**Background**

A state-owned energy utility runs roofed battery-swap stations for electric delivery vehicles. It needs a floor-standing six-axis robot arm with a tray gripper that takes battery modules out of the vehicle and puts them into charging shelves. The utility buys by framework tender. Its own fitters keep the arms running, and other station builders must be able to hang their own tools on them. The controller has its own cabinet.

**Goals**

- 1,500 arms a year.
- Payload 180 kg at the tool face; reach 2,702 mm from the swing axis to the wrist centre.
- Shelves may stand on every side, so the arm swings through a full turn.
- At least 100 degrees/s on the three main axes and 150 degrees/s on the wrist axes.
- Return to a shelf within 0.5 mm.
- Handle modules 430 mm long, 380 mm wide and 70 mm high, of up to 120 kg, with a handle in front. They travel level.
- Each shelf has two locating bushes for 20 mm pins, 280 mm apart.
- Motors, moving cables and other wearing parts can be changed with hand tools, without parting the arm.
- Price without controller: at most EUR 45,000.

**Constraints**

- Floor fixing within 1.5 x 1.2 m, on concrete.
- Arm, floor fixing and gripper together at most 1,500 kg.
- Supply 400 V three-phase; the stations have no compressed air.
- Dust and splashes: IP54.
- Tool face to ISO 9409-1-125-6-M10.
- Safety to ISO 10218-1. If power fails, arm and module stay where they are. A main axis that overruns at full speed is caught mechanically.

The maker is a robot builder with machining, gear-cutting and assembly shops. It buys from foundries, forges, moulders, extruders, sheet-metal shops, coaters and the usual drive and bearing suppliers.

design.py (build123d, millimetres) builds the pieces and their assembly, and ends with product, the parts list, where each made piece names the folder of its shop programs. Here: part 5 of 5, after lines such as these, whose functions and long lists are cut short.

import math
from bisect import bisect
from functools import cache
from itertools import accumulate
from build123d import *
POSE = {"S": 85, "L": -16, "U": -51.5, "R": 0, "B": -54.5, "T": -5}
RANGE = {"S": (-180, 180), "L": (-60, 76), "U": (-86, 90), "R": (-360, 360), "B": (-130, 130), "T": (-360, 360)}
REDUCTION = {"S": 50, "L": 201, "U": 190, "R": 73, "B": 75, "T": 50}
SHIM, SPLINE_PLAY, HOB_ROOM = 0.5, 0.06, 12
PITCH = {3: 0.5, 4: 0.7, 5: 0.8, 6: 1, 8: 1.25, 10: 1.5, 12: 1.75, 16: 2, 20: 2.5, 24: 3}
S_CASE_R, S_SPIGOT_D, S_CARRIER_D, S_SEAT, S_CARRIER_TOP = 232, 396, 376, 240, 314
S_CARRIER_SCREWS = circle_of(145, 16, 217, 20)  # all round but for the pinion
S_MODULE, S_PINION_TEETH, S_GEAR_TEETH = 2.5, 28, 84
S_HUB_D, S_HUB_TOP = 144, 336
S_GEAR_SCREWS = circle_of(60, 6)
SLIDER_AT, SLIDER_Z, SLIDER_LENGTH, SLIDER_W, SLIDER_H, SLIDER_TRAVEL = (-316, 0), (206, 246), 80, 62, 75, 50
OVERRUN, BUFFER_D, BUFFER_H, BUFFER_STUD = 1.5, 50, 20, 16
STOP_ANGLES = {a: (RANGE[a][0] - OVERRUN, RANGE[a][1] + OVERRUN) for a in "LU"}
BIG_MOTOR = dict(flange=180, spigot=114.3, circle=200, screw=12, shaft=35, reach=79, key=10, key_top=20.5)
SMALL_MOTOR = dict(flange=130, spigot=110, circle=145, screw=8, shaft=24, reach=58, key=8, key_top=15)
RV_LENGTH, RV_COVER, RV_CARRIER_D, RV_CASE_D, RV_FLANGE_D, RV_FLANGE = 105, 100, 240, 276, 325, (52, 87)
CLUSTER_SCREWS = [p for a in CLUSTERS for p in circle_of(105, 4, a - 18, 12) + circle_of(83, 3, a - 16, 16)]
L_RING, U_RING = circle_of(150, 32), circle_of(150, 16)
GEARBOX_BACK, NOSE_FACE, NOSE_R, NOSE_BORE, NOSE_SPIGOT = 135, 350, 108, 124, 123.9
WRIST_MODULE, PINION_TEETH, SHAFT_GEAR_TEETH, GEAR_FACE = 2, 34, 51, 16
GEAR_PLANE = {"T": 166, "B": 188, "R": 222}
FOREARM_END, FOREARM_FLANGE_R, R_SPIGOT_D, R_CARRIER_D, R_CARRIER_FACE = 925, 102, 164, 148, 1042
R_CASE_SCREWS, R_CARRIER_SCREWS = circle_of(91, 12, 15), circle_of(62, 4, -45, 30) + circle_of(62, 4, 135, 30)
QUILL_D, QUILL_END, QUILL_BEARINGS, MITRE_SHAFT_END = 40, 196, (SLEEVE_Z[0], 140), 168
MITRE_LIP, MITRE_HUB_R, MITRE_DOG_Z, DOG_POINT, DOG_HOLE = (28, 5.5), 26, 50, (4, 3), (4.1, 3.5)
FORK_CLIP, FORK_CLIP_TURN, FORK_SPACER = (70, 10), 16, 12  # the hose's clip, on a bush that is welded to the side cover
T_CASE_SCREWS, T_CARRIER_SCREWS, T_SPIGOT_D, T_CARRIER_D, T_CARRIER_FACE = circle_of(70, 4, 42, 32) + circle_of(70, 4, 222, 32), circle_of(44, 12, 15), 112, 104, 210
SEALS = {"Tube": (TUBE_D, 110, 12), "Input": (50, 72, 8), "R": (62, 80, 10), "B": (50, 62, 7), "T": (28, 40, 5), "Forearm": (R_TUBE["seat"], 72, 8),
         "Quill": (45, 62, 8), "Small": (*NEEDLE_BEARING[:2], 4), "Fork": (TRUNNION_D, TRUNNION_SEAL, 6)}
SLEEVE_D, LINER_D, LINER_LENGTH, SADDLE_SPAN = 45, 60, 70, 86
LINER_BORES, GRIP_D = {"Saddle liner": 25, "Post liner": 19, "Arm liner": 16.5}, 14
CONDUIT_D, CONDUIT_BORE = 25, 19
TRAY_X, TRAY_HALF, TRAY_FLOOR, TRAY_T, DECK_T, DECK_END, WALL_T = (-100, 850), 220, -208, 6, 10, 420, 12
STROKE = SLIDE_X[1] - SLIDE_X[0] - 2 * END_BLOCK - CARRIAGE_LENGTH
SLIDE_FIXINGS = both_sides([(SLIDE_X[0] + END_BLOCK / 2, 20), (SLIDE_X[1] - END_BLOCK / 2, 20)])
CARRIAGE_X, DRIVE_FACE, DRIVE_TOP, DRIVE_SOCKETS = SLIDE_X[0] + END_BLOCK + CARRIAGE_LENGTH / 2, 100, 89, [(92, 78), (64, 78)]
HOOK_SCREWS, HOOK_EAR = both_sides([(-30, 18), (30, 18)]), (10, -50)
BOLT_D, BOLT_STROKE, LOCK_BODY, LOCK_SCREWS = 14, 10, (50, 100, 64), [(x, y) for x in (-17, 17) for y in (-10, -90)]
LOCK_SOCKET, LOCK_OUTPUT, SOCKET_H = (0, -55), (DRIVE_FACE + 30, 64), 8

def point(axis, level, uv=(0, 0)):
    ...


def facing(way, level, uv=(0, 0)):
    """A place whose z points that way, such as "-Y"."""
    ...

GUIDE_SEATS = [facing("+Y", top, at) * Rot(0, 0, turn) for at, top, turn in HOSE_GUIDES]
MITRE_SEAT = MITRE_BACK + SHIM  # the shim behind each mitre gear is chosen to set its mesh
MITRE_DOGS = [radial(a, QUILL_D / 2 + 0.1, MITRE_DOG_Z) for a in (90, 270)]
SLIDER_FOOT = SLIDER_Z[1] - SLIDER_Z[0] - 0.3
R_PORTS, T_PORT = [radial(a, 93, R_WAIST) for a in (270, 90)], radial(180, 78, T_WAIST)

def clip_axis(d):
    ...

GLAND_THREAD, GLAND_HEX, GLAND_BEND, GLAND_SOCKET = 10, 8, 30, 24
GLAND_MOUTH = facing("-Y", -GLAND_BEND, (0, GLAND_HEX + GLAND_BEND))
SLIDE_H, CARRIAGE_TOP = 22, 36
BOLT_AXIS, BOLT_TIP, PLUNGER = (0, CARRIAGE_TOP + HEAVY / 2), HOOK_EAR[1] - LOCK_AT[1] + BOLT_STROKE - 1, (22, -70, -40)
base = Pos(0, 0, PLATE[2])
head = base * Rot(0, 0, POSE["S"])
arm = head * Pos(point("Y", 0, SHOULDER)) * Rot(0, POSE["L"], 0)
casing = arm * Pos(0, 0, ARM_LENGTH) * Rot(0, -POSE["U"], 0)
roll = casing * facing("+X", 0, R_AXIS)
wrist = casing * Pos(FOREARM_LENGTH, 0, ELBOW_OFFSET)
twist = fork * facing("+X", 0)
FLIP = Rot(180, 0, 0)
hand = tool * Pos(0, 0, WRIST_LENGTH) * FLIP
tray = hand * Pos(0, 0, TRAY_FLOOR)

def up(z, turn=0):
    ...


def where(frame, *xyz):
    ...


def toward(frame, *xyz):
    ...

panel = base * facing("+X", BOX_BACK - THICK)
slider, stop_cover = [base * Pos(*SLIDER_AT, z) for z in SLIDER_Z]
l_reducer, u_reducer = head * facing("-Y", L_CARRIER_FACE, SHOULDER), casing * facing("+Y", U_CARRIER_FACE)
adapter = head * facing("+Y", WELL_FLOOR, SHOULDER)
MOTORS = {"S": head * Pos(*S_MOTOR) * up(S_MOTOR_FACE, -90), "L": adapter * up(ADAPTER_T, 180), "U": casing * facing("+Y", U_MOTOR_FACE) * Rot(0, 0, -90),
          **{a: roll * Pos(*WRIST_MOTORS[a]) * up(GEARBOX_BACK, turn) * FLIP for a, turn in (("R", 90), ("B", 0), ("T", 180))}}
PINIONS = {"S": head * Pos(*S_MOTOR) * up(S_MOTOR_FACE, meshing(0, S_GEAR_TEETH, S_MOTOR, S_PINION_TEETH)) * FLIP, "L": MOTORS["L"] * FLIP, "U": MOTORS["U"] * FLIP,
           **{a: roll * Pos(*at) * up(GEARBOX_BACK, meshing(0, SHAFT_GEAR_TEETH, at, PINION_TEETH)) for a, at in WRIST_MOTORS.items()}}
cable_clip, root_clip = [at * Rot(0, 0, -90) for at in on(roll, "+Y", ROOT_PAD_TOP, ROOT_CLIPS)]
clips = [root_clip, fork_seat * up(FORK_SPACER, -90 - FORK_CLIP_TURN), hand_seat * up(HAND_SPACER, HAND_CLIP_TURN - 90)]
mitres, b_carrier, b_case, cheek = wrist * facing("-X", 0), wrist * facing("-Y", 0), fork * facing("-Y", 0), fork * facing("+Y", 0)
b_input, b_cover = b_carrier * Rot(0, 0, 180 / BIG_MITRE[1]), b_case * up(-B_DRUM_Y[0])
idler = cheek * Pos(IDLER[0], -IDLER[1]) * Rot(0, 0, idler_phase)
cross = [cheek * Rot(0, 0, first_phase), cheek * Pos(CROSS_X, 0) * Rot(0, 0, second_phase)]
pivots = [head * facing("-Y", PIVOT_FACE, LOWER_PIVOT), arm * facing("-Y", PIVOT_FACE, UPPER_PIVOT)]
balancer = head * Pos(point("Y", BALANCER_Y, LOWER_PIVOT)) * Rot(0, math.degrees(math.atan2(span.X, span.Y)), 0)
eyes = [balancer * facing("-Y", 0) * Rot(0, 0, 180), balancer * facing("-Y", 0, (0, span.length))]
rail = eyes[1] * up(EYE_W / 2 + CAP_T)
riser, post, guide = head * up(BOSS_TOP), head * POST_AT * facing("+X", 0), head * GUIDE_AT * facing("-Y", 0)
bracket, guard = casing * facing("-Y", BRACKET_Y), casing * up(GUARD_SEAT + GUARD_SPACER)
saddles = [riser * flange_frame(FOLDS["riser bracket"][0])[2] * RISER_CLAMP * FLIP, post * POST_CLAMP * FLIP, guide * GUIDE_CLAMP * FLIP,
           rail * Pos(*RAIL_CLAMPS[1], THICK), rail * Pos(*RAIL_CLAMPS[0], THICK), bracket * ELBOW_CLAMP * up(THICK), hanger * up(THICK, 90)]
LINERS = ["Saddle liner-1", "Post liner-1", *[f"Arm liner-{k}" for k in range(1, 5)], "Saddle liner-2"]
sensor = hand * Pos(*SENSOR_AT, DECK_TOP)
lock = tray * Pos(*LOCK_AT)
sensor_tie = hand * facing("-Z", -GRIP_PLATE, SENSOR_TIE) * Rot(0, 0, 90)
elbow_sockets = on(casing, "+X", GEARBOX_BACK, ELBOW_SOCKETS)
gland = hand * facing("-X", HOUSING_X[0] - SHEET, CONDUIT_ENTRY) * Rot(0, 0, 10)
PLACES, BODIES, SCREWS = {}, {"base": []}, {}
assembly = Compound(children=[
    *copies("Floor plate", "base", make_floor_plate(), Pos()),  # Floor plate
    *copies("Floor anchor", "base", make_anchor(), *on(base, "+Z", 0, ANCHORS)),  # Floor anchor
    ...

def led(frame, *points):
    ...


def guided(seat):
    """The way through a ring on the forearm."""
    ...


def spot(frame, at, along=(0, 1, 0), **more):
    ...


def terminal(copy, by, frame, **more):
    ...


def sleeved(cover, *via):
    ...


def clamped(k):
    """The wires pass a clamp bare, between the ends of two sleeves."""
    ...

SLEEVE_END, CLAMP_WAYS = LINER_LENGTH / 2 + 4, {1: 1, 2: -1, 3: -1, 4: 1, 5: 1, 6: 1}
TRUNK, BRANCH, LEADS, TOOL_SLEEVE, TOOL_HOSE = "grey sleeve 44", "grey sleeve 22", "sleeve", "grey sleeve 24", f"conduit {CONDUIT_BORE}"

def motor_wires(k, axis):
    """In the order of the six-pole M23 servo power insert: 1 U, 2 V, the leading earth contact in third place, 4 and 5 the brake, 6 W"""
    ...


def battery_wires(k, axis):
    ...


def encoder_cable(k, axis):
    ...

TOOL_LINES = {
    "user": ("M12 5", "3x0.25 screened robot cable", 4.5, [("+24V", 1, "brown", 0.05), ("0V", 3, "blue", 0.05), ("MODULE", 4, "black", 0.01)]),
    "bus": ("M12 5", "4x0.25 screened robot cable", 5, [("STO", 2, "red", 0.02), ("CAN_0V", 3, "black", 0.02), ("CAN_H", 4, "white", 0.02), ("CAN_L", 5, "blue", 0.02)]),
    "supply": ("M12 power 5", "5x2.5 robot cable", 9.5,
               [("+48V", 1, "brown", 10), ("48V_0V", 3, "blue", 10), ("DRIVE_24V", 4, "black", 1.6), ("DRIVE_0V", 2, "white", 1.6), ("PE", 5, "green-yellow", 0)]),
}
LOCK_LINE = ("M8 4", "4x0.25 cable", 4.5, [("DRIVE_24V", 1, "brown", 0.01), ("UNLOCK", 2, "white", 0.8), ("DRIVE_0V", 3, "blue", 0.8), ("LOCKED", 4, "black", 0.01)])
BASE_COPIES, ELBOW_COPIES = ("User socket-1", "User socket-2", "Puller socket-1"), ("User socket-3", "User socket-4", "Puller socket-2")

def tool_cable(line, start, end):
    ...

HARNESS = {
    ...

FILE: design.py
    "runs": [
        ["power", 188, "box"], ["power", 130, *led(base, (-385, -125, 132)), "earth"], ["power", 210, *led(base, (-375, -150, 135), (-345, -185, 165)), "base_earth"],
        ["signal", 152, "box"], sleeved(LEADS, "signal", 250, *led(base, (-350, 40, 175)), "battery1"), sleeved(LEADS, "signal", 250, *led(base, (-350, 50, 45)), "battery2"),
        # Through the S axis the wires lie loose and greased; they rise from an open coil in the base, which winds and unwinds as the head swings.
        ["box", 72, "clamp7", 880, *led(base, (-110, -45, 55), (0, -115, 55), (105, -65, 55), (80, 15, 80), (5, 12, 145), (-8, -4, 220), (14, 0, 380)), "clamp1", SLEEVE_END, "after1"],
        sleeved(TRUNK, "after1", 146, *led(head, (18, 15, 560)), "to L", 551, *led(head, (-95, 118, 586), (-180, 118, 567), (-262, 98, 535), (-308, 10, 508), (-293, -100, 498)), "before2"),
        sleeved(TRUNK, "after2", 135, "to S", 260, *led(head, (0, -234, 414), (80, -254, 410)), "before3"),
        sleeved(TRUNK, "after3", 552, *led(head, (275, -295, 540), (290, -280, 680), (270, -278, 820)), "before4"), sleeved(TRUNK, "after4", 405, "before5"),
        sleeved(TRUNK, "after5", 412, *led(arm, (-40, -310, 960), (-25, -310, 1100)), "before6"), sleeved(TRUNK, "after6", 210, *led(casing, (-85, -220, 250)), "T"),
        *map(clamped, range(2, 7)),
        sleeved(LEADS, "to L", 245, *led(head, (20, 140, 580), (50, 200, 562)), "L", 120, "L_motor"), ["L", 260, *led(head, (110, 405, 640)), "L_encoder"],
        sleeved(BRANCH, "to S", 235, *led(head, (-50, -265, 500), (-95, -325, 560)), "S", 82, "S_motor"), sleeved("grey sleeve", "S", 185, *led(head, (-135, -205, 645)), "S_encoder"),
        sleeved(LEADS, "T", 95, "tie2", 60, "R", 60, "tie1", 58, "B", 175, "U"),
        sleeved(LEADS, "T", 140, *led(casing, (-80, -150, 262)), "T_motor"), ["T", 120, *led(casing, (-138, -110, 262)), "T_encoder"],
        sleeved(LEADS, "R", 270, *led(casing, (-140, 10, 410), (-85, 5, 462)), "R_motor"), ["R", 150, *led(casing, (-140, -10, 375)), "R_encoder"],
        sleeved(LEADS, "B", 175, *led(casing, (-90, 150, 265)), "B_motor"), ["B", 125, *led(casing, (-142, 100, 258)), "B_encoder"],
        sleeved(LEADS, "U", 120, "U_motor"), ["U", 195, *led(casing, (-5, 268, 195)), "U_encoder"],
        ["user", 190, "box"], ["supply", 147, "box"], ["bus", 165, "box"],
        sleeved(TOOL_SLEEVE, "to L", 640, *led(head, (-95, 120, 548), (-180, 122, 515), (-275, 88, 480), (-318, -20, 462), (-300, -140, 465)), "strap2",
                500, *led(head, (-170, -295, 468), (-50, -280, 480), (80, -225, 452)), "strap3", 645, *led(head, (250, -262, 520), (245, -315, 640), (235, -325, 820)), "strap4",
                483, "strap5", 560, *led(arm, (-75, -345, 950)), *led(casing, (70, -335, -10)), "strap6", 255, *led(casing, (-35, -262, 210), (-62, -212, 262)), "elbow"),
        *[["elbow", length, f"elbow_{name}"] for name, length in zip(TOOL_LINES, (180, 185, 200))],
    ],
    "wires": [*[w for k, a in enumerate(POSE) for w in motor_wires(k, a) + battery_wires(k, a)], *[["PE", f"power.{pin}", f"{end}.1", "4 mm2 flex green-yellow"] for pin, end in ((37, "earth"), (38, "base_earth"))]],
    "cables": [*[encoder_cable(k, a) for k, a in enumerate(POSE)], *[tool_cable(line, name, f"elbow_{name}") for name, line in TOOL_LINES.items()]],
}

# The hose wears first. It is unplugged at the elbow and in the gripper, and changed with its gland; its plugs pass the gland's hole one by one.
# Its cables are gripped at both ends and lie loose between. It lies close along forearm and wrist, and follows their whole ranges:
# R and B draw it through two rings out of a loop on the gearbox, which springs back, and T takes up a loop on the gripper's top
HOSE = {
    "name": "Wrist hose",
    "after": "Rear cover screw-4",
    "ends": {
        **{name: terminal(copy, TOOL_LINES[name][0], at * up(15), fitted_in_place=True, keyed="coding and marker") for name, at, copy in zip(TOOL_LINES, elbow_sockets, ELBOW_COPIES)},
        "sensor": terminal("Module sensor-1", "M12 4", sensor * up(22), exit=toward(hand, -1, 0, 0), fitted_in_place=True),
        **{f"puller_{name}": terminal("Puller cylinder-1", TOOL_LINES[name][0], tray * facing("-X", DRIVE_FACE, at), fitted_in_place=True) for name, at in zip(("supply", "bus"), DRIVE_SOCKETS)},
    },
    "holds": {
        "grip": spot(cable_clip, point("Y", 0, clip_axis(GRIP_D)), by="Cable clip-1"),
        **{f"clip{k}": spot(at, point("Y", 0, clip_axis(CONDUIT_D)), by=f"Conduit clip-{k}") for k, at in enumerate(clips, 1)},
        "gland": spot(gland * GLAND_MOUTH, (0, 0, GLAND_SOCKET / 2), (0, 0, 1), by="Conduit gland-1"),
        "insert": spot(gland, (0, 0, -GLAND_THREAD / 2), (0, 0, 1), by="Gland insert-1"),
        "tie": spot(sensor_tie, (0, 0, 11), tie="Tie mount-3"),
        "plugs": spot(casing, (280, -135, 408), (1, 0.45, -0.1)),
        "housing": spot(hand, (-45, 108, -72), (1, -0.2, -0.2)),
    },
    "runs": [
        *[[name, length, "plugs"] for name, length in zip(TOOL_LINES, (115, 110, 103))], sleeved(LEADS, "plugs", 195, "grip"), ["grip", 65, "clip1"],
        sleeved(TOOL_HOSE, "clip1", 1990, *led(casing, (405, 135, 412), (310, 215, 435), (170, 205, 470), (85, 90, 500), (140, -20, 495), (280, -25, 470), (400, -15, 428)),
                *guided(GUIDE_SEATS[0]), *guided(GUIDE_SEATS[1]), *led(wrist, (-420, -60, 100), (-310, -10, 122), (-210, 55, 108), (-40, 115, -20)), "clip2",
                1029, *led(hand, (25, 120, 75), (100, 80, 30), (255, 15, 30), (345, 20, 30), (380, 95, 30), (305, 165, 30), (170, 160, 25), (70, 140, 30)), "clip3", 165, "gland"),
        ["gland", 74, *led(gland, (0, -9, 29)), "insert", 39, "housing", 215, "tie", 270, *led(hand, (290, 60, -64)), "sensor"],
        ["housing", 123, "puller_supply"], ["housing", 140, "puller_bus"],
    ],
    "cables": [tool_cable(line, name, end) for (name, line), end in zip(TOOL_LINES.items(), ("sensor", "puller_bus", "puller_supply"))],
}

LOCK_LEAD = {
    "name": "Lock lead",
    "after": "Tray top screw-8",
    "ends": {"drive": terminal("Puller cylinder-1", LOCK_LINE[0], tray * Pos(*LOCK_OUTPUT, DRIVE_TOP + SOCKET_H)),
             "lock": terminal("Lock body-1", LOCK_LINE[0], lock * Pos(*LOCK_SOCKET, LOCK_BODY[2] + SOCKET_H))},
    "runs": [["drive", 250, *led(hand, (115, 30, -50), (70, -70, -55)), "lock"]],
    "cables": [tool_cable(LOCK_LINE, "drive", "lock")],
}


BLUE, BLACK, GREY = "#1c5cc4 paint", "#1b1b1d paint", "#a3a5ab paint"
IRON, STEEL, GEAR_STEEL, ALLOY, ACETAL = "ductile iron", "mild steel S235", "case-hardening steel 16MnCr5", "aluminium 6061-T6", "acetal (POM)"


def made(material, finish, *names, **more):
    return {name: {"folder": name.lower().replace(" ", "_").replace("-", "_"), "material": material, "finish": finish, **more} for name in names}


def threads(points, m, start, end, male=False, pitch=None):
    return [{"male": male, "d": m, "pitch": pitch or PITCH[m], "from": [*p, start], "to": [*p, end]} for p in points]


def threads_at(places, m, end):
    return [{"male": False, "d": m, "pitch": PITCH[m], "from": where(at), "to": where(at, 0, 0, end)} for at in places]


def port_threads(places):
    return threads_at(places, 10, -11)


def bought(what, grams, finish="steel", material="steel", **more):
    return {"bought": what, "grams": grams, "finish": finish, "material": material, **more}


def motor_unit(name, what, motor, housing_grams, rotor_grams):
    what += ", to 4000 rpm, with oil seal, 24 V brake and absolute encoder"
    return {f"{name} motor": bought(what, housing_grams, BLACK), f"{name} rotor": bought(what, rotor_grams, threads=threads(CENTRE, motor["screw"], -motor["reach"], 30 - motor["reach"]))}


def bearing_unit(name, what, grams):
    return {f"{name} bearing {part}": bought(what, round(grams * share)) for part, share in (("inner", 0.3), ("outer", 0.7))}


def each(*names):
    """All copies of these pieces; a copy's or a group's name stands for itself."""
    return [copy for name in names for copy in ([f"{name}-{k + 1}" for k in range(len(PLACES[name]))] if name in PLACES else [name])]


def some(name, first, last):
    return [f"{name}-{k}" for k in range(first, last + 1)]


def rings(name, k=1):
    return f"{name} bearing inner-{k}", f"{name} bearing outer-{k}"


def first(*names):
    return {"put": each(*names)}


def put(frame, travel, *names):
    """A step that comes in along the frame's z, from above it or, with a negative travel, from below."""
    return {"put": each(*names), "from": toward(frame, 0, 0, math.copysign(1, travel)), "travel": abs(travel)}


def place_of(copy):
    name, _, k = copy.rpartition("-")
    return PLACES[name][int(k) - 1]


def drive_in(*names, travel=130):
    return put(place_of(each(*names)[0]), travel, *names)


def screwed_on(cover, screw):
    """Each copy of a cover, and then its share of the screws."""
    count = len(PLACES[screw]) // len(PLACES[cover])
    return [step for k, copy in enumerate(each(cover)) for step in (drive_in(copy), drive_in(*some(screw, k * count + 1, (k + 1) * count)))]


def driven_sideways(name, frame, travel):
    """Screws round a tube, each brought in from the side and then driven home."""
    return [{"put": [copy], "path": [toward(at, 0, 0, travel), toward(frame, *[3 * v for v in where(frame.inverse() * at)[:2]], 0)]} for copy, at in zip(each(name), PLACES[name])]


def key_in(*names):
    return put(place_of(each(*names)[0]) * facing("+X", 0), 15, *names)


def group(name, *steps):
    return {"group": name, "steps": list(steps)}


def pressed(*pairs):
    return [[a, b, "press"] for a, b in pairs]


def seated(name, *shafts):
    return pressed(*zip(each(f"{name} bearing inner"), shafts))


def hinge(name, carrier, moves, frame):
    limits = {"range": [end - POSE[name] for end in RANGE[name]]} if name in RANGE else {}
    return {"name": name, "type": "hinge", "on": carrier, "moves": moves, "at": where(frame), "axis": toward(frame), **limits}


def geared(follows, drive, ratio, follower, driver, **more):
    return {"follows": follows, "drive": drive, "ratio": ratio, "between": [follower, driver], **more}


def clamp(k):
    return put(saddles[k - 1], 70, LINERS[k - 1]), put(saddles[k - 1], 70, f"Cable saddle-{k}"), drive_in(*some("Saddle screw", 2 * k - 1, 2 * k), travel=70)


def mitre_on(k, frame, *between):
    """A T mitre gear goes on its shaft's end, between shim and circlip."""
    n = max(2, 2 * k - 1)
    return put(frame, -30, f"T mitre shim-{k}"), key_in(f"Key-{n}"), *between, put(frame, -30, f"T mitre gear-{k}"), put(frame, -15, f"Circlip-{n}")


def cartridge(k):
    """The first carrier is also the fork's trunnion, and has that bearing pressed on beforehand."""
    at = cross[k - 1]
    carrier = [group("trunnion", first("Bearing carrier-1"), put(at, 30, *rings("Fork"))), put(at, 60, "@trunnion")] if k == 1 else [put(at, 60, "Bearing carrier-2")]
    return group(f"cartridge {k}", first(f"Cross shaft-{k}"), *mitre_on(k + 1, at), put(at, 60, *rings("Cross", 2 * k - 1)), *carrier,
                 put(at, 40, *rings("Cross", 2 * k)), key_in(f"Key-{2 * k + 2}"))


CENTRE = [(0, 0)]
# The L reducer's bearings take the gas spring's tilting moment, 5,500 N m upright and 7,800 at full reach, where the controller holds S to its rated torque.
REDUCERS = {"S": "hollow cycloidal reducer, case 464, 50:1, 3136 N m, tilt 20580", "L": "cycloidal reducer, case 325, 201:1, 4900 N m, tilt 11000",
            "U": "cycloidal reducer, case 325, 190:1, 4900 N m, tilt 11000", "R": "hollow cycloidal reducer, case 201, 73:1, 1000 N m, tilt 2450",
            "B": "cycloidal reducer, case 202, 75:1, 1000 N m, tilt 2700", "T": "cycloidal reducer, case 158, 50:1, 620 N m, tilt 1660"}
GAS_SPRING, PULLER = "nitrogen gas spring balancer 25 to 36 kN, 210 stroke", f"electric rodless cylinder 48 V 400 W, 700 N, stroke {STROKE}, with drive, brake and absolute encoder"
LOCK = "shot-bolt solenoid 24 V 19 W, locks by spring, bolt 14, stroke 10, 3000 N across, with position switch"
SPUR = SHAFT_GEAR_TEETH / PINION_TEETH

if __name__ == "__main__":
    for name in ("S case screw", "Cap screw", "Core cover screw", "Forearm screw", "R case screw", "Side cover screw", "Reducer cover screw"):
        SCREWS[name]["finish"] = BLUE
    for name in ("Housing top screw", "Rear cover screw", "Lid screw", "Side lid screw", "Tip screw", "Front cover screw", "Tray top screw", "Tray screw", "Saddle screw", "Earth screw", "Socket screw", "Board screw"):
        SCREWS[name]["finish"] = "zinc steel"
    product = {
        "name": "Six-axis battery-swap robot, 180 kg",
        "yearly": 1500,
        "pieces": {
            **made(IRON, BLUE, "Base", "Turning head", "Lower arm", "Elbow casing", "Wrist body", "Wrist fork", "Balancer eye"),
            **made("aluminium A356", BLUE, "Forearm"),
            **made(STEEL, BLACK, "Floor plate", "Base bracket", "Riser bracket", "Cable post", "Cable guide", "Cable rail", "Elbow bracket", "Motor guard"),
            **made(STEEL, BLUE, "Connector plate", "Battery cover", "Core cover", "Side cover"),
            **made("structural steel S355", BLUE, "Stop cover"),

            **made(STEEL, "zinc steel", "Puller hook"),
            **made(GEAR_STEEL, "steel", "Centre gear", "S pinion", "R pinion", "B pinion", "T pinion", "R gear", "B gear", "T gear", "Side gear", "Idler gear"),
            **made("steel C45", "steel", "Cable tube", "R tube", "B tube", "R spacer", "Bearing cap", "Bearing carrier", "Bearing sleeve", "Idler pin"),
            **made("alloy steel 42CrMo4", "steel", "T shaft", "B quill", "Mitre shaft", "Cross shaft", "Pivot pin", "Keeper", "Pinion keeper", "Mitre keeper"),
            **made("steel C45", "zinc steel", "Carrier plate", "Tool flange", "Centring ring"),
            **made("alloy steel 42CrMo4", "zinc steel", "Stop pin", "Stop slider"),
            **made("steel C45", "zinc steel", "Guide pin", threads=threads(CENTRE, 10, -3, -16, male=True)),
            **made(ALLOY, BLUE, "Motor adapter", "Reducer cover", "Eye cap"),
            **made(ALLOY, GREY, "Adapter plate", "Housing side", "Gripper deck", "Rear cover", "Service lid", "Side lid", "Front cover", "Tray side", "Tip plate", "Tray back", "Tray floor"),
            **made(ALLOY, "aluminium", "Slide rail"),
            **made(ACETAL, "white plastic", "Wear strip", "Lead-in strip"),
            **made("FR4", "green plastic", "Battery board"),
            **SCREWS,
            **motor_unit("Main", "AC servo motor 400 V 5.5 kW 35 N m 21 A", BIG_MOTOR, 19500, 7500),
            **motor_unit("Elbow", "AC servo motor 400 V 4.4 kW 28 N m 16.5 A", BIG_MOTOR, 15000, 6000),
            **motor_unit("Wrist", "AC servo motor 400 V 1.8 kW 11.5 N m 8.4 A", SMALL_MOTOR, 7200, 2600),
            "S reducer case": bought(REDUCERS["S"], 30000, BLUE),
            "S reducer carrier": bought(REDUCERS["S"], 46000, threads=threads(S_CARRIER_SCREWS, 16, S_CARRIER_TOP, S_CARRIER_TOP - 30)),
            "S reducer input": bought(REDUCERS["S"], 4000, threads=threads(S_GEAR_SCREWS, 8, S_HUB_TOP, S_HUB_TOP - 20)),
            "L reducer case": bought(REDUCERS["L"], 18000, BLUE, threads=threads(L_RING, 12, *RV_FLANGE[::-1])),
            "U reducer case": bought(REDUCERS["U"], 18000),
            **{f"{a} reducer carrier": bought(REDUCERS[a], 35000, threads=threads(CLUSTER_SCREWS, 12, 0, 24)) for a in "LU"},
            **{f"{a} input gear": bought(REDUCERS[a], 1000) for a in "LU"},
            "R reducer case": bought(REDUCERS["R"], 8500, BLUE, threads=threads(R_CASE_SCREWS, 8, FOREARM_END, FOREARM_END + 20) + port_threads(R_PORTS)),
            "R reducer carrier": bought(REDUCERS["R"], 10000),
            "R reducer input": bought(REDUCERS["R"], 1300),
            "B reducer case": bought(REDUCERS["B"], 5400),
            "B reducer carrier": bought(REDUCERS["B"], 7200),
            "B reducer input": bought(REDUCERS["B"], 700, threads=threads(CENTRE, 6, MITRE_SEAT + SHIM, MITRE_SEAT + SHIM + 16)),
            "T reducer case": bought(REDUCERS["T"], 4200, BLUE, threads=port_threads([T_PORT])),
            "T reducer carrier": bought(REDUCERS["T"], 3500, threads=threads(T_CARRIER_SCREWS, 8, T_CARRIER_FACE, T_CARRIER_FACE - 18)),
            "T reducer input": bought(REDUCERS["T"], 220),
            "B mitre gear": bought("hardened spiral mitre gear m2.5 z26, ground bore 40 R6 with keyway and two M6", 300, threads=threads_at(MITRE_DOGS, 6, MITRE_HUB_R - QUILL_D / 2)),
            "Mitre set screw": bought("dog-point set screw DIN 915 M6x10", 1.3, "blackened steel", threads=threads(CENTRE, 6, 0, 10 - DOG_POINT[1], male=True)),
            "T mitre gear": bought("hardened spiral mitre gear m2 z20, bore 15 with keyway", 80),
            **bearing_unit("Pivot", "sealed double-row locating roller bearing NNF 5009 45x75x40", 660),
            **bearing_unit("R", "deep-groove ball bearing 6911-2RS 55x80x13", 185),
            **bearing_unit("B", "double-row angular ball bearing 3007-2RS 35x62x20", 220),
            **bearing_unit("T", "double-row angular ball bearing 3203-2RS C3 17x40x17.5", 96),
            **bearing_unit("Mitre", "deep-groove ball bearing 6908-2RS 40x62x12", 112),
            **bearing_unit("Nose", "deep-groove ball bearing 6002-2RS C3 15x32x9", 30),
            "Needle bearing": bought("drawn-cup needle bearing HK 2212 22x28x12", 15),
            **bearing_unit("Cross", "deep-groove ball bearing 6203-2RS C3 17x40x12", 65),
            **bearing_unit("Fork", "deep-groove ball bearing 6815-2RS 75x95x10", 150),
            **bearing_unit("Idler", "deep-groove ball bearing 6201-2RS C3 12x32x10", 37),
            "Gas spring cylinder": bought(GAS_SPRING, 10500, BLUE, threads=threads(CENTRE, 24, 0, -30, male=True)),
            "Gas spring rod": bought(GAS_SPRING, 6000, BLUE, threads=threads(CENTRE, 24, 0, 30, male=True)),
            **{f"{name} seal": bought("radial lip seal {}x{}x{}".format(*SEALS[name]), grams, "black rubber", "rubber NBR" if name in ("Tube", "Fork") else "rubber FKM")
               for name, grams in zip(SEALS, (60, 25, 34, 18, 10, 23, 19, 3, 20))},
            "Big key": bought("parallel key DIN 6885-3 A 8x5x18", 5),
            "Key": bought("parallel key DIN 6885-1 A 5x5x14", 2.6),
            "Circlip": bought("circlip DIN 471 15x1", 0.7, "blackened steel", "spring steel", flexible=True),
            "B circlip": bought("circlip DIN 472 62x2", 11, "blackened steel", "spring steel", flexible=True),
            "T circlip": bought("circlip DIN 472 40x1.75", 4.7, "blackened steel", "spring steel", flexible=True),
            "Sleeve shim": bought("shim ring DIN 988 70x80x0.5", 4.6),
            "B mitre shim": bought("shim ring DIN 988 28x40x0.5", 2.5),
            "T mitre shim": bought("shim ring DIN 988 15x21x0.5", 0.7),
            "Forearm washer": bought("hardened washer ISO 7089 10, 300 HV", 3.6, BLUE),
            "R case washer": bought("hardened washer ISO 7089 8, 300 HV", 1.8, BLUE),
            "Tool washer": bought("hardened washer ISO 7089 10, 300 HV", 3.6),
            "Idler washer": bought("large washer ISO 7093 6", 3),
            "Foot washer": {"bought": "ISO7089 M20"},
            "Tool dowel": {"bought": "ISO2338 10x28"},
            "Head dowel": {"bought": "ISO2338 10x20"},
            "Forearm dowel": bought("hardened diamond locating pin 10x24, press-fit shank", 12),
            "Housing foot screw": {"bought": "ISO10642 M6x25", "finish": "blackened steel"},
            "Housing dowel": {"bought": "ISO2338 6x20"},
            "Buffer": bought("polyurethane stop buffer 50x20, 92 Shore A, on a steel plate with stud M10", 90, "black rubber", "rubber PU", threads=threads(CENTRE, 10, 0, -BUFFER_STUD, male=True)),
            "U buffer": bought("polyurethane stop buffer 32x8, 92 Shore A, on a steel plate with stud M10", 30, BLUE, "rubber PU", threads=threads(CENTRE, 10, 0, -BUFFER_STUD, male=True)),
            "S buffer": bought("one-shot crash buffer 30x86, 145 kN over 60 mm, with stud M10", 260, "zinc steel", threads=threads(CENTRE, 10, 0, -BUFFER_STUD, male=True)),
            "Floor anchor": bought("bonded floor anchor M16 with nut and washer", 150, "zinc steel"),
            "Grease nipple": bought("grease nipple M10 with cap", 12, "white plastic", threads=threads(CENTRE, 10, 0, -10, male=True)),
            "Grease plug": bought("socket screw plug M10x10 with sealant", 4, "zinc steel", threads=threads(CENTRE, 10, 0, -10, male=True)),
            "Power socket": bought("heavy-duty bulkhead socket 24 B, six modules, 40 A 690 V", 420, "aluminium", "aluminium"),
            "Signal socket": bought("heavy-duty bulkhead socket 10 B, 42 pins, 10 A", 220, "aluminium", "aluminium"),
            "Puller socket": bought("M12 power panel socket, L-coded, 16 A, M14x1", 20, "chrome", "brass", threads=threads(CENTRE, 14, 0, -12, male=True, pitch=1)),
            "User socket": bought("M12 panel socket, 5 pins, M14x1", 15, "chrome", "brass", threads=threads(CENTRE, 14, 0, -12, male=True, pitch=1)),
            "Board spacer": bought("hexagon spacer M3x10 male-female", 2, "brass", "brass", threads=threads(CENTRE, 3, 0, -4, male=True) + threads(CENTRE, 3, 10, 3)),
            "Cable saddle": bought("two-hole pipe saddle clip 60", 110, "zinc steel"),
            **{name: bought(f"slit rubber clamp liner {bore}x{LINER_D}x{LINER_LENGTH}", 200, "black rubber", "rubber EPDM") for name, bore in LINER_BORES.items()},
            "Tube boot": bought("slit rubber boot 96 to 49", 35, "black rubber", "rubber NBR"),
            "Conduit clip": bought("rubber-lined clip DIN 3016 25", 25, "blackened steel"),
            "Conduit guide": bought("sliding guide ring for 25 conduit, bore 34, with two-hole foot", 60, "black plastic", "PA6"),
            "Clip bush": bought("round weld nut M6, 16x12", 17, BLUE, STEEL, threads=threads(CENTRE, 6, FORK_SPACER, 0)),
            "Hand clip spacer": bought("spacer sleeve 6.4x18x15", 26, "blackened steel"),
            "Cable clip": bought("rubber-lined clip DIN 3016 14", 15, "zinc steel"),
            "Earth lock washer": bought("serrated lock washer DIN 6798 A 6.4", 0.4, "zinc steel"),
            "Guard spacer": bought("spacer sleeve 8.4x20x55", 110, "blackened steel"),
            "Tie mount": bought("screw-on cable tie mount", 3, "black plastic", "PA6"),
            "Conduit gland": bought("90 degree conduit gland M32x1.5 for 25 conduit", 160, "chrome", "brass", threads=threads(CENTRE, 32, 0, -GLAND_THREAD, male=True, pitch=1.5)),
            "Gland insert": bought("strain relief insert for an M32 gland, three cables", 6, "black rubber", "rubber NBR"),
            "Gland nut": bought("gland locknut M32x1.5", 30, "chrome", "brass", threads=threads(CENTRE, 32, 0, 6, pitch=1.5)),
            "Module sensor": bought("diffuse photo sensor M12x1 24 V PNP", 20, "chrome", "brass", threads=threads(CENTRE, 12, 0, 1 - DECK_T, male=True, pitch=1)),
            "Puller cylinder": bought(PULLER, 7400, "aluminium", "aluminium", threads=threads(SLIDE_FIXINGS, 6, 0, 14)),
            "Puller carriage": bought(PULLER, 700, "aluminium", "aluminium", threads=threads(HOOK_SCREWS, 6, CARRIAGE_TOP, CARRIAGE_TOP - 11)),
            "Lock body": bought(LOCK, 950, "zinc steel", threads=threads(LOCK_SCREWS, 6, 0, 14)),
            "Lock bolt": bought(LOCK, 150),
        },
        "bodies": BODIES,
        "joins": [
            # One ring of each bearing is pressed, and the other is a sliding fit; at the pivots, whose load swings, both are pressed.
            *seated("R", "R tube-1"), *seated("B", "B tube-1"), *seated("T", "T shaft-1"), *seated("Mitre", "B quill-1", "B quill-1"), *seated("Nose", "Mitre shaft-1"),
            *seated("Fork", "Bearing carrier-1"), *seated("Cross", *sorted(2 * each("Cross shaft"))), *seated("Pivot", *each("Pivot pin")),
            *pressed(*zip(each("Pivot pin"), each("Turning head", "Lower arm")), ("Stop pin-1", "Turning head-1")),
            *pressed(("Idler bearing outer-1", "Idler gear-1"), ("Needle bearing-1", "B quill-1"), *zip(each("Pivot bearing outer"), each("Balancer eye"))),
            *pressed(("R gear-1", "R tube-1"), ("B gear-1", "B tube-1"), ("T gear-1", "T shaft-1"), *zip(each("Side gear"), each("Cross shaft")),
                     *zip(each("B mitre gear"), each("B quill", "B reducer input")), *zip(each("T mitre gear"), each("Mitre shaft", "Cross shaft", "T reducer input"))),
            ["Centring ring-1", "Adapter plate-1", "press"], ["Gland insert-1", "Conduit gland-1", "press"], ["Tube boot-1", "Saddle liner-1", "glue"],
            ["Clip bush-1", "Side cover-1", "weld"],  # projection-welded on the closed sheet, so that no hole leads into the gears' grease
            *pressed(*[(pin, "Forearm-1") for pin in each("Forearm dowel")]),
            *pressed(("Tube seal-1", "Turning head-1"), ("Input seal-1", "Motor adapter-1"), ("Input seal-2", "Elbow casing-1"), ("R seal-1", "Bearing cap-1"), ("B seal-1", "R gear-1"),
                     ("T seal-1", "B gear-1"), ("Forearm seal-1", "Forearm-1"), ("Quill seal-1", "Bearing sleeve-1"), ("Small seal-1", "B quill-1"), ("Fork seal-1", "Wrist fork-1"),
                     ("Tool dowel-1", "Tool flange-1"), ("Head dowel-1", "Turning head-1"), *zip(each("Housing dowel"), each("Housing side"))),
            *[[liner, clip, "clamp"] for liner, clip in zip(LINERS, each("Cable saddle"))],
        ],
        # The controller carries a loaded tray level, and keeps it clear of arm and head.
        "joints": [
            hinge("S", "base", "head", base * up(S_SEAT)),
            hinge("L", "head", "lower arm", arm * facing("+Y", 30)),
            hinge("U", "lower arm", "upper arm", casing * facing("-Y", -25)),
            hinge("R", "upper arm", "wrist", roll * up(980)),
            hinge("B", "wrist", "fork", b_carrier),
            hinge("T", "fork", "hand", twist * up(180)),
            {"name": "pull", "type": "slide", "on": "hand", "moves": "puller", "at": where(tray, CARRIAGE_X, 0, SLIDE_H), "axis": toward(tray, 1, 0, 0), "range": [0, STROKE], "after": {"lock": BOLT_STROKE}},
            {"name": "lock", "type": "slide", "on": "hand", "moves": "lock bolt", "at": where(lock, 0, -20, BOLT_AXIS[1]), "axis": toward(lock, 0, -1, 0), "range": [0, BOLT_STROKE]},
            {"name": "stop slider", "type": "slide", "on": "base", "moves": "stop slider", "at": where(slider, 0, 0, SLIDER_FOOT / 2), "axis": toward(slider, 0, 1, 0), "range": [-SLIDER_TRAVEL, SLIDER_TRAVEL]},
            hinge("balancer swing", "head", "balancer cylinder", eyes[0]),
            {"name": "balancer stroke", "type": "slide", "on": "balancer cylinder", "moves": "balancer rod", "at": where(balancer, 0, 0, 480), "axis": toward(balancer), "range": [-176, 8]},
            hinge("centre gear", "head", "centre gear", head * up(290)),
            *[hinge(f"{a} rotor", "head" if a in "SL" else "upper arm", f"{a} rotor", MOTORS[a] * up(40) * (FLIP if a in "URBT" else Pos())) for a in POSE],
            hinge("R shaft", "upper arm", "R shaft", roll * up(NOSE_FACE)),
            hinge("B shaft", "upper arm", "B shaft", roll * up(GEAR_PLANE["R"])),
            hinge("T shaft", "upper arm", "T shaft", roll * up(GEAR_PLANE["B"])),
            hinge("B input", "wrist", "B input", b_carrier * up(100)),
            hinge("first cross shaft", "fork", "first cross shaft", cross[0] * up(50)),
            hinge("idler", "fork", "idler", idler * up(75)),
            hinge("second cross shaft", "fork", "second cross shaft", cross[1] * up(50)),
            hinge("T input", "fork", "T input", twist * up(175)),
        ],
        "loops": [{"between": ["balancer rod", "lower arm"], "at": where(eyes[1]), "axis": toward(eyes[1])}],
        "stops": [
            *[{"joint": "pull", "at": end, "between": ["Puller carriage-1", "Puller cylinder-1"]} for end in (0, STROKE)],
            *[{"joint": "lock", "at": end, "between": ["Lock bolt-1", "Lock body-1"]} for end in (0, BOLT_STROKE)],
            *[{"joint": "stop slider", "at": end, "between": [buffer, "Base-1"]} for end, buffer in zip((SLIDER_TRAVEL, -SLIDER_TRAVEL), each("S buffer"))],
            *[{"joint": a, "at": end - POSE[a], "between": ["Lower arm-1", buffer]} for (a, end), buffer in zip([(a, end) for a in "LU" for end in STOP_ANGLES[a]], each("Buffer", "U buffer"))],
        ],
        "followers": [{"joint": "stop slider", "between": ["Stop slider-1", "Stop pin-1"], "pushed": True}],
        "couples": [
            geared("centre gear", "S", REDUCTION["S"], "S reducer input-1", "S reducer carrier-1", unit=True),
            geared("S rotor", "centre gear", -S_GEAR_TEETH / S_PINION_TEETH, "S pinion-1", "Centre gear-1"),
            *[geared(f"{a} rotor", a, -REDUCTION[a], f"{a} input gear-1", f"{a} reducer case-1", unit=True) for a in "LU"],
            geared("R shaft", "R", REDUCTION["R"], "R reducer input-1", "R reducer carrier-1", unit=True),
            geared("B input", "B", -REDUCTION["B"], "B reducer input-1", "B reducer case-1", unit=True),
            # The wrist is a differential: the B shaft also turns with R, the T shaft with R and B, and the controller adds these shares.
            geared("B shaft", "B input", 1, "B mitre gear-1", "B mitre gear-2"),
            geared("T input", "T", REDUCTION["T"], "T reducer input-1", "T reducer carrier-1", unit=True),
            geared("second cross shaft", "T input", -1, "T mitre gear-3", "T mitre gear-4"),
            geared("idler", "second cross shaft", -1, "Idler gear-1", "Side gear-2"),
            geared("first cross shaft", "idler", -1, "Side gear-1", "Idler gear-1"),
            geared("T shaft", "first cross shaft", 1, "T mitre gear-1", "T mitre gear-2"),
            *[geared(f"{a} rotor", f"{a} shaft", -SPUR, f"{a} pinion-1", f"{a} gear-1") for a in "RBT"],
        ],
        # No rating is above the reducer's, or above motor torque x ratio x 0.85. At full reach and load the shoulder bears 10,700 N m,
        # of which the gas spring takes 7,600. The ranges end in the controller, short of the buffers of S, L and U.
        "drives": [
            {"joint": "S", "by": ["Main motor-1", "Main rotor-1"], "rated": 3136, "peak": 7840, "speed": 125, "brake": True},
            {"joint": "L", "by": ["Main motor-2", "Main rotor-2"], "rated": 4900, "peak": 12250, "speed": 115, "brake": True},
            {"joint": "U", "by": ["Elbow motor-1", "Elbow rotor-1"], "rated": 4520, "peak": 11300, "speed": 125, "brake": True},
            {"joint": "R", "by": ["Wrist motor-1", "Wrist rotor-1"], "rated": 1000, "peak": 2500, "speed": 182, "brake": True},
            {"joint": "B", "by": ["Wrist motor-2", "Wrist rotor-2"], "rated": 1000, "peak": 2500, "speed": 175, "brake": True, "with": "R"},
            {"joint": "T", "by": ["Wrist motor-3", "Wrist rotor-3"], "rated": 618, "peak": 1500, "speed": 265, "brake": True, "with": "B"},  # and with R
            # The puller: 1.27 N m through a 2:1 belt on a ball screw of 20 lead. On the acetal strips (friction 0.25) a 50 kg module takes 125 N, the tray's full load 350 N.
            # Its brake holds a module on its way; at home the lock holds it.
            {"joint": "pull", "by": ["Puller cylinder-1", "Puller carriage-1"], "rated": 700, "peak": 1000, "speed": 500, "brake": True},
            {"joint": "lock", "by": ["Lock body-1", "Lock bolt-1"], "rated": 15, "peak": 15, "speed": 100},
        ],
        "tools": [{"on": "Tool flange-1", "at": where(hand), "payload_kg": 180}],
        # The payload less the gripper, with its centre 375 from the flange's axis. Held level anywhere in reach, it puts at most 610 N m on B, 4,260 on U and 4,750 on L.
        # While a module crosses the front edge, the shelf bears the rest of it and the tray's tip.
        "carries": [{"on": each("Wear strip"), "newtons": 1400}],
        # Screws go in with threadlocker, at the torque of their class (12.9, button heads 10.9); covers and the flanges of greased rooms get liquid gasket.
        # On aluminium they are tightened to 180 MPa under the washer or head: 38 kN at the forearm's root and the tool, 24 kN at the R reducer.
        # Each gear room is filled through its nipple until grease comes out at its plug; splines, slider and the wires in the S axis are greased as they go in.
        # The maker builds the arm on a stand, and bolts it to the plate on site; the balancer goes in empty and is then charged;
        # saddles, boot and clips are closed once the harness lies in them
        "order": [
            first("Floor plate"), drive_in("Floor anchor"), put(base, 100, "Base"), drive_in("Foot washer", travel=260), drive_in("Foot bolt", travel=300),
            group("stop slider", first("Stop slider"), *[drive_in(buffer, travel=40) for buffer in each("S buffer")]), put(base, 50, "@stop slider"), put(base, 80, "Stop cover"), drive_in("Stop cover screw"),
            put(base, 100, "Cable tube"), drive_in("Tube screw", travel=220),
            put(base, 220, "S reducer case", "S reducer carrier", "S reducer input"), drive_in("S case screw"), put(head, 80, "Centre gear"), drive_in("Centre gear screw"),
            group("head", first("Turning head"), put(head, -70, "Stop pin", "Head dowel"), drive_in("Stop pin screw"), drive_in("Buffer-1", travel=30), drive_in("Buffer-2", travel=30)),
            put(head, 120, "@head"), drive_in("Head screw"), put(head, 60, "Tube seal"), put(head, 60, "Tube boot"), drive_in("Grease nipple-5"), drive_in("Grease plug-4"),
            put(l_reducer, 340, "L reducer case", "L reducer carrier", "L input gear"), drive_in("L carrier screw", travel=180),
            put(adapter, 100, "Motor adapter"), drive_in("Adapter screw", "Grease plug-1"), put(adapter, 80, "Input seal-1"),
            put(adapter, 150, "Main motor-2", "Main rotor-2"), drive_in(*some("Motor screw", 5, 8), travel=300), drive_in("Input gear screw-1", travel=150),
            group("lower arm", first("Lower arm"), drive_in("Core cover"), drive_in("Core cover screw"), drive_in("Grease nipple-1", "Grease nipple-2")),
            put(l_reducer, 450, "@lower arm"), drive_in("L case screw", travel=150),
            group("cable guide", first("Cable guide"), *clamp(3)), put(head, 450, "@cable guide"), put(post, -60, "Cable post"), drive_in("Post screw"),
            {"put": ["Riser bracket-1"], "path": [toward(head, 0, 0, 5), toward(head, 0, -110, 0), toward(head, -80, 0, 300)]},
            {"put": each("Deck screw"), "path": [toward(head, 0, 0, 320), toward(head, -600, 0, 0)]}, *clamp(1), *clamp(2),
            group("S motor", first("Main motor-1", "Main rotor-1"), put(PINIONS["S"], 100, "S pinion"), put(PINIONS["S"], 20, "Keeper-3"), drive_in("S pinion screw")),
            put(head, 450, "@S motor"), drive_in(*some("Motor screw", 1, 4), travel=300),
            group("elbow", first("Elbow casing"), drive_in("Grease nipple-6"), drive_in("Grease plug-2", "Grease plug-5"), drive_in("U buffer", travel=30),
                  put(u_reducer, 40, "Input seal-2"), put(u_reducer, -260, "U reducer case", "U reducer carrier", "U input gear"), drive_in("U case screw"),
                  put(u_reducer, 150, "Elbow motor", "Elbow rotor"), drive_in(*some("Motor screw", 9, 12), travel=240), drive_in("Input gear screw-2")),
            put(u_reducer, 260, "@elbow"), drive_in("U carrier screw"),
            put(pivots[0], 60, "Pivot pin"),
            group("balancer", first("Gas spring cylinder", "Gas spring rod"), put(balancer, -50, "Balancer eye-1"), put(balancer, 50, "Balancer eye-2"),
                  put(pivots[0], 80, *rings("Pivot", 1)), put(pivots[0], 80, *rings("Pivot", 2)), drive_in("Grease nipple-9"), drive_in("Grease nipple-10")),
            put(pivots[0], 70, "@balancer"), put(pivots[0], 50, "Keeper-1", "Keeper-2"), drive_in("Pivot screw"), put(pivots[0], 50, "Eye cap"), drive_in("Cap screw", travel=60),
            put(rail, 60, "Cable rail"), drive_in("Rail screw"),
            group("R shaft", first("R tube"), put(roll, -110, *rings("R")), put(roll, -100, "R spacer")),
            group("B shaft", first("B tube"), put(roll, -50, *rings("B")), key_in("Big key-2")),
            group("T shaft", first("T shaft"), put(roll, -60, *rings("T")), key_in("Key-1")),
            group("bearing cap", first("Bearing cap"), put(roll, -20, "R seal")),
            # Each gear is pressed on while its shaft stands on its own front end.
            group("forearm", first("Forearm"), put(roll, -40, "Forearm dowel-1"), put(roll, 30, "Forearm dowel-2"),
                  put(roll, -640, "@R shaft"), put(roll, -100, "@bearing cap"), drive_in("Bearing cap screw"), put(roll, 70, "Forearm seal"), key_in("Big key-1"), put(roll, -50, "R gear"),
                  put(roll, -850, "@B shaft"), put(roll, -40, "B circlip"), put(roll, -40, "B seal"), put(roll, -50, "B gear"),
                  put(roll, -900, "@T shaft"), put(roll, -50, "T circlip"), put(roll, -50, "T seal"), put(roll, -50, "T gear"), put(roll, -15, "Circlip-1")),
            put(roll, 220, "@forearm"), *driven_sideways("Forearm washer", roll, 10), *driven_sideways("Forearm screw", roll, 45),
            *[step for k, a in enumerate("RBT", 1) for step in (
                group(f"{a} motor", first(f"Wrist motor-{k}", f"Wrist rotor-{k}"), put(roll, 80, f"{a} pinion"), put(roll, 60, f"Pinion keeper-{k}"), drive_in(f"Pinion screw-{k}")),
                {"put": [f"@{a} motor"], "path": [toward(roll, 0, 0, -110 if a == "R" else -77), toward(MOTORS[a], 200, 0, 0)]}, drive_in(*some("Wrist motor screw", 4 * k - 3, 4 * k), travel=180))],
            # The first two mitre gears are set in their cartridge on the bench, and the wrist then slides on to the three splines.
            group("wrist input", first("B quill"), put(mitres, 80, "Needle bearing"),
                  put(mitres, -130, *rings("Mitre", 2)), put(mitres, -170, "Bearing sleeve"), put(mitres, -50, *rings("Mitre", 1)), put(mitres, 30, "Quill seal"),
                  put(mitres, 200, "Mitre shaft"), put(mitres, -40, *rings("Nose")), put(mitres, 50, "Small seal"), key_in("Big key-3"),
                  *mitre_on(1, mitres, put(mitres, -60, "B mitre gear-1"), *[drive_in(screw, travel=20) for screw in each("Mitre set screw")])),
            group("wrist body", first("Wrist body"), drive_in("Grease plug-7"), put(mitres, 20, "Sleeve shim"), put(mitres, 200, "@wrist input"), drive_in("Sleeve screw"),
                  put(mitres, 40, "R reducer case", "R reducer carrier", "R reducer input"), drive_in("Wrist screw", travel=160), drive_in("Grease nipple-3"), drive_in("Grease plug-6")),
            put(roll, 200, "@wrist body"), *driven_sideways("R case washer", roll, 10), *driven_sideways("R case screw", roll, 50),
            group("fork", first("Wrist fork"), put(cheek, 50, "Fork seal"), drive_in("Grease nipple-7"), drive_in("Grease plug-8", "Grease plug-9")), put(twist, 260, "@fork"),
            cartridge(1), put(cheek, 100, "@cartridge 1"), cartridge(2), put(cheek, 100, "@cartridge 2"), drive_in("Carrier screw"),
            group("B reducer", first("B reducer case", "B reducer carrier", "B reducer input"), put(b_input, -20, "B mitre shim"), put(b_input, -60, "B mitre gear-2"),
                  put(b_input, -20, "Mitre keeper"), drive_in("Mitre screw")),
            put(b_case, 140, "@B reducer"), drive_in("B case screw", "B carrier screw"), put(b_case, 30, "Reducer cover"), drive_in("Reducer cover screw", "Grease nipple-4", "Grease plug-3"),
            put(cheek, 40, "Side gear"), put(cheek, 20, "Circlip-4", "Circlip-6"),
            group("idler", first("Idler gear"), put(cheek, 20, *rings("Idler")), put(cheek, -30, "Idler pin")),
            put(cheek, 40, "@idler"), put(cheek, 20, "Idler washer"), drive_in("Idler screw"),
            group("side cover", first("Side cover"), drive_in("Clip bush")), put(cheek, 20, "@side cover"), drive_in("Side cover screw"),
            group("T reducer", first("T reducer case", "T reducer carrier", "T reducer input"), *mitre_on(4, twist), drive_in("Grease nipple-8")),
            put(twist, 60, "@T reducer"), drive_in("T case screw"), put(twist, 20, "Carrier plate"), drive_in("Plate screw"),
            put(twist, 20, "Tool flange"), drive_in("Flange screw", "Tool dowel"),
            put(roll, -40, "Elbow bracket"), drive_in(*some("Bracket screw", 1, 2), travel=200), drive_in(*ELBOW_COPIES, travel=30),
            put(guard, 100, "Guard spacer"), put(guard, 200, "Motor guard"), drive_in("Guard screw"),
            drive_in(*some("Tie mount", 1, 2)), drive_in(*some("Tie screw", 1, 2)),
            *clamp(4), *clamp(5), *clamp(6),
            drive_in("Cable clip", "Conduit clip-1", "Conduit guide"), drive_in(*some("Clip screw", 1, 2), "Guide screw"), drive_in("Conduit clip-2"), drive_in("Clip screw-3"),
            group("adapter", first("Adapter plate"), put(twist, -20, "Centring ring"), drive_in("Tie mount-3"), drive_in("Tie screw-3")),
            put(twist, 30, "@adapter"), drive_in("Tool washer"), drive_in("Tool screw"),
            group("housing", first("Gripper deck"), put(hand, 30, "Housing side"), drive_in("Housing foot screw"), drive_in("Module sensor", "Housing dowel"),
                  *screwed_on("Side lid", "Side lid screw")),
            group("gripper", first("Tray floor"), put(hand, 30, "Tray side", "Tray back", "Slide rail"), put(hand, 110, "Puller cylinder", "Puller carriage"), put(hand, 110, "Lock body", "Lock bolt"),
                  drive_in("Tray screw"), drive_in("Guide pin"), *screwed_on("Tip plate", "Tip screw"), drive_in("Wear strip", "Lead-in strip"), drive_in("Strip screw"),
                  put(hand, 80, "Puller hook"), drive_in("Hook screw"), put(hand, 30, "@housing"), drive_in("Tray top screw")),
            put(twist, 60, "@gripper"), drive_in("Housing top screw", travel=40),
            drive_in("Hand clip spacer", travel=30), drive_in("Conduit clip-3", travel=30), drive_in("Hand clip screw", travel=40),
            group("rear cover", first("Rear cover"), drive_in("Conduit gland"), drive_in("Gland nut"), put(gland, -20, "Gland insert")),
            put(gland, 40, "@rear cover"), drive_in("Rear cover screw"), *screwed_on("Service lid", "Lid screw"), put(gland, -40, "Front cover"), drive_in("Front cover screw", travel=30),
            group("base clamp", first("Base bracket"), *clamp(7)),
            {"put": ["@base clamp"], "path": [toward(base, -155, 0, 0), toward(base, 0, 0, 35), toward(base, -120, 0, 0)]}, drive_in(*some("Bracket screw", 3, 4), travel=220),
            group("connector plate", first("Connector plate"), put(panel, -30, "Power socket", "Signal socket", *some("User socket", 1, 2), "Puller socket-1"), drive_in("Socket screw"),
                  drive_in("Earth lock washer-1"), drive_in("Earth screw-1")),
            drive_in("Earth lock washer-2"), drive_in("Earth screw-2"),
            put(panel, -80, "@connector plate"), drive_in("Panel screw"),
            group("battery cover", first("Battery cover"), drive_in("Board spacer"), put(panel, 30, "Battery board"), drive_in("Board screw")),
            put(panel, -60, "@battery cover"), drive_in("Battery cover screw"),
        ],
        "harnesses": [HARNESS, HOSE, LOCK_LEAD],
        "show": [
            {"move": {"S": 5, "L": 18, "U": 20, "B": -2, "T": 5}, "seconds": 0.8},
            {"move": {"lock": BOLT_STROKE}, "seconds": 0.1},
            {"move": {"pull": STROKE}, "seconds": 1.5},
            {"move": {"pull": 0}, "seconds": 1.5},
            {"move": {"lock": 0}, "seconds": 0.1},
            {"move": {"S": -40, "L": 0, "U": 15, "R": 20, "B": -15, "T": -25}, "seconds": 0.8},
            {"move": {"S": -85, "L": 42, "U": 5, "R": 0, "B": 37, "T": 5}, "seconds": 1},
            {"move": {"lock": BOLT_STROKE}, "seconds": 0.1},
            {"move": {"pull": STROKE}, "seconds": 1.5},
            {"move": {"S": 0, "L": 0, "U": 0, "B": 0, "T": 0, "pull": 0}, "seconds": 1.5},
            {"move": {"lock": 0}, "seconds": 0.1},
        ],
        "stands": False,
        "mounted": each("Floor plate", "Floor anchor"),
        "spec": {"grams": 1328000,  # 1,021 kg of robot; plate (263 kg) and gripper (44 kg) are estimates
                 "ip": 54, "volts": 400, "mates": [["Tool flange-1", "PCD 125"]]},
    }
